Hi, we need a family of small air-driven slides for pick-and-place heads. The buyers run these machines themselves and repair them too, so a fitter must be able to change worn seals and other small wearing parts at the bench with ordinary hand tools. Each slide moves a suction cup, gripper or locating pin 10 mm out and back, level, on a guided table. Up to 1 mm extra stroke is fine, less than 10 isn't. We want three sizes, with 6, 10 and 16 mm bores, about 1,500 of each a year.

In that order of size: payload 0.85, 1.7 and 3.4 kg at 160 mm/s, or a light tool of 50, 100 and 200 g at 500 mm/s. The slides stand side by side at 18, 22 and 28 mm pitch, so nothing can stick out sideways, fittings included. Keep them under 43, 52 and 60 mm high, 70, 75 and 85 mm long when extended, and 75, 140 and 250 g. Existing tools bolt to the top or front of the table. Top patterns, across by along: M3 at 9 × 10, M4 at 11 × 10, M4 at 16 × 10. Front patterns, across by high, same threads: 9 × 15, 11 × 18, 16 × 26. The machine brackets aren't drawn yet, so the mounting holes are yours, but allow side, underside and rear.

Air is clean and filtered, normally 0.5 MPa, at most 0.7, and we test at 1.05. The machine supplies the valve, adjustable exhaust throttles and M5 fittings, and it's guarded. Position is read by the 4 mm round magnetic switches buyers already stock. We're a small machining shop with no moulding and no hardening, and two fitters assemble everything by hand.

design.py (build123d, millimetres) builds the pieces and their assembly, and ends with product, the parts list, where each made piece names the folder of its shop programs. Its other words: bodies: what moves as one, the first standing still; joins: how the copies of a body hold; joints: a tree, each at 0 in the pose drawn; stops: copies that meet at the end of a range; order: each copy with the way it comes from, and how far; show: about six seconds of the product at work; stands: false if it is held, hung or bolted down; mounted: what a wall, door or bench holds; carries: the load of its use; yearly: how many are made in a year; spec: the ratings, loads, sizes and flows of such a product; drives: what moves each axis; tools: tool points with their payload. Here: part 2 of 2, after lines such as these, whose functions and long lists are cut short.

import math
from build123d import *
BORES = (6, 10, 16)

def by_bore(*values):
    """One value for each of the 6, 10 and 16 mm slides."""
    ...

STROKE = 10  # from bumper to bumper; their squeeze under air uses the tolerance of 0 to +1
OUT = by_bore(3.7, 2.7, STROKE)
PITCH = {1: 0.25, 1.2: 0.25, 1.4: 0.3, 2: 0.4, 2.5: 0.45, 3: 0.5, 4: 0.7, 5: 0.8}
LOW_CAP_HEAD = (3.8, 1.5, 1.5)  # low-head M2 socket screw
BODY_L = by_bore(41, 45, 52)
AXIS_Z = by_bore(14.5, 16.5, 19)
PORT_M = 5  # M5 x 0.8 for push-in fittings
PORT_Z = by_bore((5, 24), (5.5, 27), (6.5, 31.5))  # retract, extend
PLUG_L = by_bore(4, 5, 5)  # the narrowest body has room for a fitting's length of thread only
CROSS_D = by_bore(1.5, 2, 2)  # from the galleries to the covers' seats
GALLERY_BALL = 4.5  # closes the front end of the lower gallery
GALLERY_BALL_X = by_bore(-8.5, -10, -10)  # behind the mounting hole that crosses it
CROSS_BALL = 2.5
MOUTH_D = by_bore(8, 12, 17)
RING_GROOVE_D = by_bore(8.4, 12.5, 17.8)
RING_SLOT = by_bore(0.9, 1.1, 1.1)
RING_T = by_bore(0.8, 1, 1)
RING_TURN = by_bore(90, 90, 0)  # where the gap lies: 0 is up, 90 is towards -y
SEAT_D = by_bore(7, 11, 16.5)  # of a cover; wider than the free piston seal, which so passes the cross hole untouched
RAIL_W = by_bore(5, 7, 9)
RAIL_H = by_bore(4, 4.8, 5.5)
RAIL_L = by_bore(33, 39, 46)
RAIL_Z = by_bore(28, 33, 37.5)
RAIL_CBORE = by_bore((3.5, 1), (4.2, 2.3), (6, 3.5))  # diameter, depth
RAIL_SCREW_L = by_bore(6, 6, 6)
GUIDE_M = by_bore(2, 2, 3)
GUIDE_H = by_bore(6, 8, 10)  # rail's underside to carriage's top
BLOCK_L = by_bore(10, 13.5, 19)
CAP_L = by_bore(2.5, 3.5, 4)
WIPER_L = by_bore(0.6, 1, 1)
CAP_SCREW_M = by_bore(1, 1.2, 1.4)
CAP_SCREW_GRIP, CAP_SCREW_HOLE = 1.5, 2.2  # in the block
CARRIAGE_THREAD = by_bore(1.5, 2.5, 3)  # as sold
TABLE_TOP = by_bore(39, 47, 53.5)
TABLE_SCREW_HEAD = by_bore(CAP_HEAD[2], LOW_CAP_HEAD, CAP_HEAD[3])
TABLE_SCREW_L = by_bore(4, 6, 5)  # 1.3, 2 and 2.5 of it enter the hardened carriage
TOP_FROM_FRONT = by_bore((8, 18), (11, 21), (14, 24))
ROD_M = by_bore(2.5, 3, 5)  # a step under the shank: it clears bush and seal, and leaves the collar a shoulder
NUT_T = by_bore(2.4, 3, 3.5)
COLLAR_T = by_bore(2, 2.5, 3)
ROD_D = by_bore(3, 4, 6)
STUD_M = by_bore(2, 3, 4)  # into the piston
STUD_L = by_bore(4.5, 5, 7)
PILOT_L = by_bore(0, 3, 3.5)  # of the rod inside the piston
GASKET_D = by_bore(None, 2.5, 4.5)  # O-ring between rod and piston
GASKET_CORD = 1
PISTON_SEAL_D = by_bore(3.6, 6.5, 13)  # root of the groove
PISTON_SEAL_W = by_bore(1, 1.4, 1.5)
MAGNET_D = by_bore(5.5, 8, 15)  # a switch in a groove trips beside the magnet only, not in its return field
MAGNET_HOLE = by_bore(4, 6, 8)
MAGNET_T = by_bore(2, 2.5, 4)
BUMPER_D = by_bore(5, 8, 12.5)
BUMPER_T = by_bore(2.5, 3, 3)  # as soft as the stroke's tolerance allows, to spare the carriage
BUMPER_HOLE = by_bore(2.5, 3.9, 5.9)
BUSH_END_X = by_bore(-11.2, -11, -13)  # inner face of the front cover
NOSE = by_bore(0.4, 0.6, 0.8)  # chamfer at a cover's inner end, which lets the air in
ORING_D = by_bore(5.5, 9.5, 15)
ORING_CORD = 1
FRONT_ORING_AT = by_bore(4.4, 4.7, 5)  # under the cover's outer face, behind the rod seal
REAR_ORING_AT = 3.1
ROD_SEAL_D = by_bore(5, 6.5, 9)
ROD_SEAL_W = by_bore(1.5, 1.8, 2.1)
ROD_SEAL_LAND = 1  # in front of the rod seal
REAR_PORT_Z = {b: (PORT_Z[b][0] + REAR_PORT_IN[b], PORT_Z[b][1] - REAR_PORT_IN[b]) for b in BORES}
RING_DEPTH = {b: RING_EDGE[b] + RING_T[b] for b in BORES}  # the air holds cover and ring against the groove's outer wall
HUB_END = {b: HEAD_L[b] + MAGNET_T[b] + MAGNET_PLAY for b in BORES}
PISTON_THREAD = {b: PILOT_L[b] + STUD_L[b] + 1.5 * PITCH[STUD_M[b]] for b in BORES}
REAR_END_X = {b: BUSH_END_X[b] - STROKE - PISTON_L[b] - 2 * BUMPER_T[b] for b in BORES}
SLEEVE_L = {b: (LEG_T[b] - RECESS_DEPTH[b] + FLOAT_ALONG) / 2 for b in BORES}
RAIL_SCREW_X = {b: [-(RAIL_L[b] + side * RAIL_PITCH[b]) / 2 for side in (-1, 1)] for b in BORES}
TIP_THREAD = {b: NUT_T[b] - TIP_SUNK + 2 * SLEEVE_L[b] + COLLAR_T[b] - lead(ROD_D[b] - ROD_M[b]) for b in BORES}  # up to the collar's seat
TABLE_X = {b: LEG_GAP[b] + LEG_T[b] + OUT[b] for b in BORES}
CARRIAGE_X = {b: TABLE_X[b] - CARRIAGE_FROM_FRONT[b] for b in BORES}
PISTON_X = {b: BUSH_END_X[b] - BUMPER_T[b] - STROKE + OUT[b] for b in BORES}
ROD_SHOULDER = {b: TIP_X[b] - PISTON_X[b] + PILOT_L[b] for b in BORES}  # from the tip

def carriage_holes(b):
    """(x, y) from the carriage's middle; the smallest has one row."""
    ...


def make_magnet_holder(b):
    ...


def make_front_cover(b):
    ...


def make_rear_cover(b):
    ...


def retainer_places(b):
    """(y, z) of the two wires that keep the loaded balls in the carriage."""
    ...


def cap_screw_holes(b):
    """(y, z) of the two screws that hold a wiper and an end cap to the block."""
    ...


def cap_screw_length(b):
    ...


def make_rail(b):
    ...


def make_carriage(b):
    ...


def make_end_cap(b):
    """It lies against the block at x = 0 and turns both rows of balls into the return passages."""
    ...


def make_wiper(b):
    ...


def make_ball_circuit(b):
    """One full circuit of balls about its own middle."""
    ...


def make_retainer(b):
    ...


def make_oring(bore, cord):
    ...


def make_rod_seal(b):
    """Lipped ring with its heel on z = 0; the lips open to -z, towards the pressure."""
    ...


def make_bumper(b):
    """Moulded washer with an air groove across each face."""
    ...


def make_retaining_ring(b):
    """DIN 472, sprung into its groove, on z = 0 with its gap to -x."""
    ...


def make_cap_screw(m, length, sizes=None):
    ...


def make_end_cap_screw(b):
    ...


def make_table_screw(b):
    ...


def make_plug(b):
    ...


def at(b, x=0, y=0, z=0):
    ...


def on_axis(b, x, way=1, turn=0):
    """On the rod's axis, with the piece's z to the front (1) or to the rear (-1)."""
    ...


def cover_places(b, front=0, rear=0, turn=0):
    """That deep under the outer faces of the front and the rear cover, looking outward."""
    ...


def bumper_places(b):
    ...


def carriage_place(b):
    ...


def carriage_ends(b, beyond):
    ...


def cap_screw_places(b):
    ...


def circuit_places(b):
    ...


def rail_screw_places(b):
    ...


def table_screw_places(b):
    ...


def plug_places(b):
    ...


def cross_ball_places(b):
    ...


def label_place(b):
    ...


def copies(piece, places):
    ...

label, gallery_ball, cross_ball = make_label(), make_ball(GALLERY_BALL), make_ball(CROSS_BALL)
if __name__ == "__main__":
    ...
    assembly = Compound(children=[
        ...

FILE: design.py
        on_axis(16, PISTON_X[16] - HUB_END[16]) * make_magnet_holder(16),  # Magnet holder 16-1
        *copies(make_bumper(16), bumper_places(16)),  # Bumper 16
        on_axis(16, -RING_DEPTH[16]) * make_front_cover(16),  # Front cover 16-1
        on_axis(16, -RING_DEPTH[16] - ROD_SEAL_LAND) * make_rod_seal(16),  # Rod seal 16-1
        on_axis(16, RING_DEPTH[16] - BODY_L[16], -1) * make_rear_cover(16),  # Rear cover 16-1
        *copies(make_oring(ORING_D[16], ORING_CORD), cover_places(16, FRONT_ORING_AT[16], REAR_ORING_AT)),  # Cover O-ring 16
        *copies(make_retaining_ring(16), cover_places(16, turn=RING_TURN[16])),  # Retaining ring 16
        at(16, -RAIL_L[16] / 2, 0, RAIL_Z[16]) * make_rail(16),  # Rail 16-1
        carriage_place(16) * make_carriage(16),  # Carriage 16-1
        *copies(make_end_cap(16), carriage_ends(16, 0)),  # End cap 16
        *copies(make_wiper(16), carriage_ends(16, CAP_L[16])),  # Wiper 16
        *copies(make_end_cap_screw(16), cap_screw_places(16)),  # End cap screw 16
        *copies(make_ball_circuit(16), circuit_places(16)),  # Ball circuit 16
        *copies(make_retainer(16), [carriage_place(16) * Pos(0, y, z) for y, z in retainer_places(16)]),  # Ball retainer 16
        *copies(make_cap_screw(GUIDE_M[16], RAIL_SCREW_L[16]), rail_screw_places(16)),  # Rail screw 16
        *copies(make_table_screw(16), table_screw_places(16)),  # Table screw 16
        *copies(make_plug(16), plug_places(16)),  # Port plug 16

        *copies(gallery_ball, [at(b, GALLERY_BALL_X[b], 0, PORT_Z[b][0]) for b in BORES]),  # Gallery ball
        *copies(cross_ball, [place for b in BORES for place in cross_ball_places(b)]),  # Cross hole ball
        *copies(label, [label_place(b) for b in BORES]),  # Label
    ])


# Ratings. There is no electric part: air at up to 0.7 MPa comes from an outside 5/2 valve to the two rear ports,
# the upper one to extend and the lower one to retract. The gap between leg and body can pinch a finger:
# the machine that carries the slide must guard it, and its stop circuit must dump the air.
RATED_MPA, MOST_MPA, PROOF_MPA = 0.5, 0.7, 1.05
LOAD_SHARE = 0.7  # of the piston's force, for a moving load
# Load and speed are rated together, as on all such slides: an exhaust throttle at each port is set so that the blow at a stop
# stays within 0.0125, 0.025 and 0.05 J. That allows 0.1, 0.2 and 0.4 kg at full speed, and the full payload at 160 mm/s.
SPEED = 500
PAYLOAD_KG = by_bore(0.85, 1.7, 3.4)  # moved level
BLOW_N = by_bore(37, 76, 167)  # stops the throttled payload; at the table top it is 0.9, 2.3 and 5.8 N m on carriages of 1.3, 2.8 and 7.4 static
GRAMS = by_bore(67, 125, 227)
GUIDE_GRAMS = by_bore((4.3, 2.6), (8.5, 8), (15, 14.5))  # rail, carriage block
TURNED_IN = by_bore("brass C360", "brass C360", "aluminium 6061-T6")
FRONT, REAR, UP, DOWN = [1, 0, 0], [-1, 0, 0], [0, 0, 1], [0, 0, -1]


def point(b, x, y, z):
    return list(at(b, x, y, z).position)


def push(b, mpa):
    return round(math.pi / 4 * b * b * mpa, 1)


def thread(m, start, end, male=False):
    return {"male": male, "d": m, "pitch": PITCH[m], "from": start, "to": end}


def named(b, *kinds):
    """The first copy of each of these pieces in one slide."""
    return [f"{kind} {b}-1" for kind in kinds]


def pair(b, kind):
    return [f"{kind} {b}-{k}" for k in (1, 2)]


def shared(b, kind, each):
    """One slide's copies of a piece that all three sizes share."""
    return [f"{kind}-{BORES.index(b) * each + k + 1}" for k in range(each)]


def carriage_parts(b):
    return [f"Carriage {b}-1", *[copy for kind in ("End cap", "Wiper", "Ball circuit", "Ball retainer") for copy in pair(b, kind)],
            *[f"End cap screw {b}-{k}" for k in (1, 2, 3, 4)]]


def table_screws(b):
    return [f"Table screw {b}-{k + 1}" for k in range(len(carriage_holes(b)))]


def pieces(b):
    def made(kind, material, finish, **more):
        return {f"{kind} {b}": {"folder": f"{kind} {b}".lower().replace(" ", "_"), "material": material, "finish": finish, **more}}

    def bought(kind, name, material, finish, **more):
        return {f"{kind} {b}": {"bought": name, "material": material, "finish": finish, **more}}

    m, metal, rod_end = GUIDE_M[b], TURNED_IN[b], -ROD_SHOULDER[b] - STUD_L[b]
    bare, coated = ("brass", "nickel") if "brass" in metal else ("anodised aluminium", "anodised aluminium")
    guide = f"profile rail and carriage miniature {RAIL_W[b]}, stainless, rail {RAIL_H[b]} high and {RAIL_L[b]} long, carriage tapped {CARRIAGE_THREAD[b]} deep"
    rod_threads = [thread(ROD_M[b], [0, 0, 0], [0, 0, -TIP_THREAD[b]], True), thread(STUD_M[b], [0, 0, rod_end], [0, 0, -ROD_SHOULDER[b]], True)]
    carriage_threads = [thread(m, [x, y, GUIDE_H[b]], [x, y, GUIDE_H[b] - CARRIAGE_THREAD[b]]) for x, y in carriage_holes(b)]
    carriage_threads += [thread(CAP_SCREW_M[b], [end * BLOCK_L[b] / 2, y, z], [end * (BLOCK_L[b] / 2 - CAP_SCREW_HOLE), y, z]) for end in (-1, 1) for y, z in cap_screw_holes(b)]
    if b == BORES[0]:
        rail_screw = bought("Rail screw", f"precision pan head screw JCIS 10-70 M{m}x{RAIL_SCREW_L[b]}", "stainless steel", "stainless steel",
                            threads=[thread(m, [0, 0, 0], [0, 0, -RAIL_SCREW_L[b]], True)])
    else:
        rail_screw = {f"Rail screw {b}": {"bought": f"ISO4762 M{m}x{RAIL_SCREW_L[b]}", "finish": "nickel"}}
    if TABLE_SCREW_HEAD[b] == LOW_CAP_HEAD:
        table_screw = bought("Table screw", f"low head socket cap screw M{m}x{TABLE_SCREW_L[b]}", "alloy steel", "nickel",
                             threads=[thread(m, [0, 0, 0], [0, 0, -TABLE_SCREW_L[b]], True)])
    else:
        table_screw = {f"Table screw {b}": {"bought": f"ISO4762 M{m}x{TABLE_SCREW_L[b]}", "finish": "nickel"}}
    return {
        **made("Body", "aluminium 6063-T6", "anodised aluminium"),
        **made("Table", "aluminium 6063-T6", "anodised aluminium"),
        **made("Rod", "stainless steel 303", "ground stainless steel", threads=rod_threads),
        **made("Rod nut", "stainless steel 303", "stainless steel", threads=[thread(ROD_M[b], [0, 0, 0], [0, 0, -NUT_T[b] - SLEEVE_L[b]])]),
        **made("Rod collar", "stainless steel 303", "stainless steel", threads=[thread(ROD_M[b], [0, 0, 0], [0, 0, -COLLAR_T[b] - SLEEVE_L[b]])]),
        **made("Piston", metal, bare, threads=[thread(STUD_M[b], [0, 0, -PILOT_L[b]], [0, 0, -PISTON_THREAD[b]])]),
        **made("Magnet holder", metal, "brass" if "brass" in metal else "aluminium"),
        **made("Front cover", metal, coated),
        **made("Rear cover", metal, coated),
        **bought("Piston seal", f"pneumatic piston seal, double acting, {b} x {PISTON_SEAL_D[b]} x {PISTON_SEAL_W[b]}", "rubber NBR", "black rubber"),
        **bought("Rod seal", f"pneumatic rod lip seal {ROD_D[b]} x {ROD_SEAL_D[b]} x {ROD_SEAL_W[b]}", "rubber NBR", "black rubber"),
        **bought("Cover O-ring", f"ORING {ORING_D[b]}x{ORING_CORD}", "rubber NBR", "black rubber"),
        **(bought("Piston gasket", f"ORING {GASKET_D[b]}x{GASKET_CORD}", "rubber NBR", "black rubber") if GASKET_D[b] else {}),
        **bought("Bumper", f"urethane rubber bumper washer {BUMPER_D[b]} x {BUMPER_HOLE[b]} x {BUMPER_T[b]}, 75 Shore A, with air grooves", "polyurethane rubber", "#c8a050 rubber"),
        **bought("Magnet", f"ring magnet {MAGNET_D[b]} x {MAGNET_HOLE[b]} x {MAGNET_T[b]}, magnetised along",
                 *(("bonded ferrite magnet", "dark grey") if b == BORES[-1] else ("neodymium magnet", "nickel"))),
        **bought("Retaining ring", f"bore circlip DIN 472 {MOUTH_D[b]} x {RING_T[b]}, groove {RING_GROOVE_D[b]} x {RING_SLOT[b]}", "spring steel", "blackened spring steel", flexible=True),
        **bought("Rail", guide, "hardened stainless steel", "ground steel", grams=GUIDE_GRAMS[b][0]),
        **bought("Carriage", guide, "hardened stainless steel", "ground steel", grams=GUIDE_GRAMS[b][1], threads=carriage_threads),
        **bought("End cap", guide, "acetal (POM)", "black plastic"),
        **bought("Wiper", guide, "rubber NBR", "black rubber"),
        **bought("End cap screw", guide, "stainless steel", "stainless steel", threads=[thread(CAP_SCREW_M[b], [0, 0, 0], [0, 0, -cap_screw_length(b)], True)]),
        **bought("Ball circuit", guide, "hardened stainless steel", "chrome"),
        **bought("Ball retainer", guide, "stainless steel", "stainless steel"),
        **rail_screw,
        **table_screw,
        f"Port plug {b}": {"bought": f"ISO4026 M{PORT_M}x{PLUG_L[b]}", "finish": "nickel"},
    }


def plugs(b):
    return [f"Port plug {b}-{k}" for k in (1, 2, 3, 4)]


def moving_link(b):
    gasket = named(b, "Piston gasket") if GASKET_D[b] else []
    return [*named(b, "Table", "Rod", "Rod nut", "Rod collar", "Piston", "Piston seal", "Magnet", "Magnet holder"), *gasket,
            *pair(b, "Bumper"), *carriage_parts(b), *table_screws(b)]


def joins(b):
    body, rod, nut, collar, piston, magnet, holder, carriage = named(b, "Body", "Rod", "Rod nut", "Rod collar", "Piston", "Magnet", "Magnet holder", "Carriage")
    locked = [(piston, rod), (collar, rod), (nut, rod), *[(screw, body) for screw in pair(b, "Rail screw")], *[(screw, carriage) for screw in table_screws(b)]]
    return [
        *[[ball, body, "press"] for ball in shared(b, "Gallery ball", 1) + shared(b, "Cross hole ball", 2)],
        *[[ring, body, "snap"] for ring in pair(b, "Retaining ring")],
        [magnet, piston, "glue"], [holder, piston, "press"],
        [f"Bumper {b}-1", rod, "press"],  # stretched over the rod, on which it is captive
        [f"Bumper {b}-2", piston, "snap"],
        *[[*screwed, "glue"] for screwed in locked],  # screwed, with threadlocker that a tool undoes, low-strength on collar and nut
        *[[plug, body, "glue"] for plug in plugs(b)],  # screwed, with thread sealant that a key undoes
        [*shared(b, "Label", 1), body, "glue"],
    ]


def order(b):
    """One slide, from its body outward. Bore and seals are greased, and a sleeve covers the thread while the rod seal passes.

    The rear of the bore is closed last. Until then a key in the piston holds the rod against a socket on the collar,
    which tightens both on their shoulders, and then against a socket on the nut.
    """

    def put(copies, way, travel=20, **more):
        return {"put": copies, "from": way, "travel": travel, **more}

    def one(kind, way, travel=20, k=1):
        return put([f"{kind} {b}-{k}"], way, travel)

    def group(name, first, *steps):
        return {"group": f"{name} {b}", "steps": [{"put": named(b, first)}, *steps]}

    def carriage_to(x):
        return {copy: [x - CARRIAGE_X[b], 0, 0] for copy in carriage_parts(b)}

    low_ball, high_ball = shared(b, "Cross hole ball", 2)
    long_way = BODY_L[b] + 20
    gasket = [one("Piston gasket", REAR)] if GASKET_D[b] else []
    front_screw, rear_screw = RAIL_SCREW_X[b]
    clear = BLOCK_L[b] / 2 + CAP_L[b] + WIPER_L[b] + RAIL_CBORE[b][0] / 2  # the carriage's middle from a screw that is uncovered
    return [
        one("Body", UP),
        put(shared(b, "Gallery ball", 1), FRONT), put([low_ball], DOWN), put([high_ball], UP),
        group("piston", "Piston", one("Piston seal", FRONT), one("Magnet", REAR), one("Magnet holder", REAR), one("Bumper", REAR, k=2)),
        group("rod", "Rod", *gasket, put([f"@piston {b}"], REAR), one("Bumper", FRONT, long_way)),
        put([f"@rod {b}"], FRONT, long_way),
        group("front cover", "Front cover", one("Rod seal", FRONT), one("Cover O-ring", REAR)),
        put([f"@front cover {b}"], FRONT, long_way), one("Retaining ring", FRONT, long_way), one("Rod collar", FRONT),
        put([f"Rail {b}-1", *carriage_parts(b)], UP),
        put([f"Rail screw {b}-1"], UP, aside=carriage_to(front_screw - clear)),
        put([f"Rail screw {b}-2"], UP, aside=carriage_to(rear_screw + clear)),
        one("Table", FRONT, long_way), put(table_screws(b), UP), one("Rod nut", FRONT),
        group("rear cover", "Rear cover", one("Cover O-ring", FRONT, k=2)),
        put([f"@rear cover {b}"], REAR), one("Retaining ring", REAR, k=2),
        put(plugs(b)[:2], [0, -1, 0]), put(plugs(b)[2:], [0, 1, 0]), put(shared(b, "Label", 1), [0, -1, 0]),
    ]


def flows(b):
    """From each rear port to its end of the bore. Full speed needs half a cross hole's diameter."""
    low, high = REAR_PORT_Z[b]
    rim = (BUMPER_D[b] + SEAT_D[b]) / 4
    return [{"of": "air", "bar": 10 * MOST_MPA, "in": point(b, 1 - BODY_L[b], 0, z), "out": point(b, x, 0, AXIS_Z[b] + up * rim), "bore": CROSS_D[b] / 2}
            for z, x, up in ((high, REAR_END_X[b] + NOSE[b], 1), (low, BUSH_END_X[b] - NOSE[b], -1))]


def tool_point(b):
    return point(b, TABLE_X[b] - sum(TOP_FROM_FRONT[b]) / 2, 0, TABLE_TOP[b])


product = {
    "name": "Compact pneumatic guided slide, 6, 10 and 16 mm bore",
    "yearly": 1500,
    "pieces": {
        **{name: piece for b in BORES for name, piece in pieces(b).items()},
        "Gallery ball": {"bought": f"BALL {GALLERY_BALL}"},
        "Cross hole ball": {"bought": f"BALL {CROSS_BALL}"},
        "Label": {"folder": "label", "material": "PET", "finish": "white plastic"},
    },
    "bodies": {"base": [f"Body {b}-1" for b in BORES], **{f"table {b}": moving_link(b) for b in BORES}},
    "joins": [join for b in BORES for join in joins(b)],
    "joints": [{"name": f"slide {b}", "type": "slide", "on": "base", "moves": f"table {b}", "at": point(b, 0, 0, AXIS_Z[b]), "axis": FRONT,
                "range": [-OUT[b], STROKE - OUT[b]]} for b in BORES],
    # Under air a bumper gives, so the table goes 0.3 to 0.5 past each stop
    "stops": [stop for b in BORES for stop in (
        {"joint": f"slide {b}", "at": STROKE - OUT[b], "between": [f"Bumper {b}-1", f"Front cover {b}-1"]},
        {"joint": f"slide {b}", "at": -OUT[b], "between": [f"Bumper {b}-2", f"Rear cover {b}-1"]})],
    # The drives are rated by their push; they pull with less, by the rod's area: 10.6, 33 and 86 N
    "drives": [{"joint": f"slide {b}", "by": named(b, "Body", "Piston"), "rated": push(b, RATED_MPA), "peak": push(b, MOST_MPA), "speed": SPEED, "brake": False} for b in BORES],
    "tools": [{"on": f"Table {b}-1", "at": tool_point(b), "payload_kg": PAYLOAD_KG[b]} for b in BORES],
    "order": [step for b in BORES for step in order(b)],
    "show": [
        {"move": {f"slide {b}": -OUT[b] for b in BORES}, "seconds": 1},
        *[{"move": {f"slide {b}": STROKE - OUT[b]}, "seconds": 0.7} for b in BORES],
        {"move": {f"slide {b}": -OUT[b] for b in BORES}, "seconds": 1},
        {"move": {f"slide {b}": STROKE - OUT[b] for b in BORES}, "seconds": 1},
        {"move": {f"slide {b}": 0 for b in BORES}, "seconds": 1},
    ],
    "carries": [{"on": named(b, "Table"), "newtons": round(9.81 * PAYLOAD_KG[b], 1)} for b in BORES],
    "stands": False,  # at work each is bolted to a machine by its side, underside or rear
    "mounted": [f"Body {b}-1" for b in BORES],
    "spec": {
        "grams": sum(GRAMS.values()),
        "mates": [[f"Body {b}-1", f"M{PORT_M}"] for b in BORES],
        "flows": [flow for b in BORES for flow in flows(b)],
        "loads": [*[{"in": f"Body {b}-1", "bar": 10 * PROOF_MPA} for b in BORES],
                  *[{"on": f"Table {b}-1", "newtons": BLOW_N[b], "way": FRONT, "at": tool_point(b)} for b in BORES]],
        "work": [{"drive": f"slide {b}", "by": "fluid", "out": f"slide {b}", "travel": STROKE, "newtons": push(b, LOAD_SHARE * RATED_MPA), "rated": push(b, RATED_MPA)} for b in BORES],
    },
}
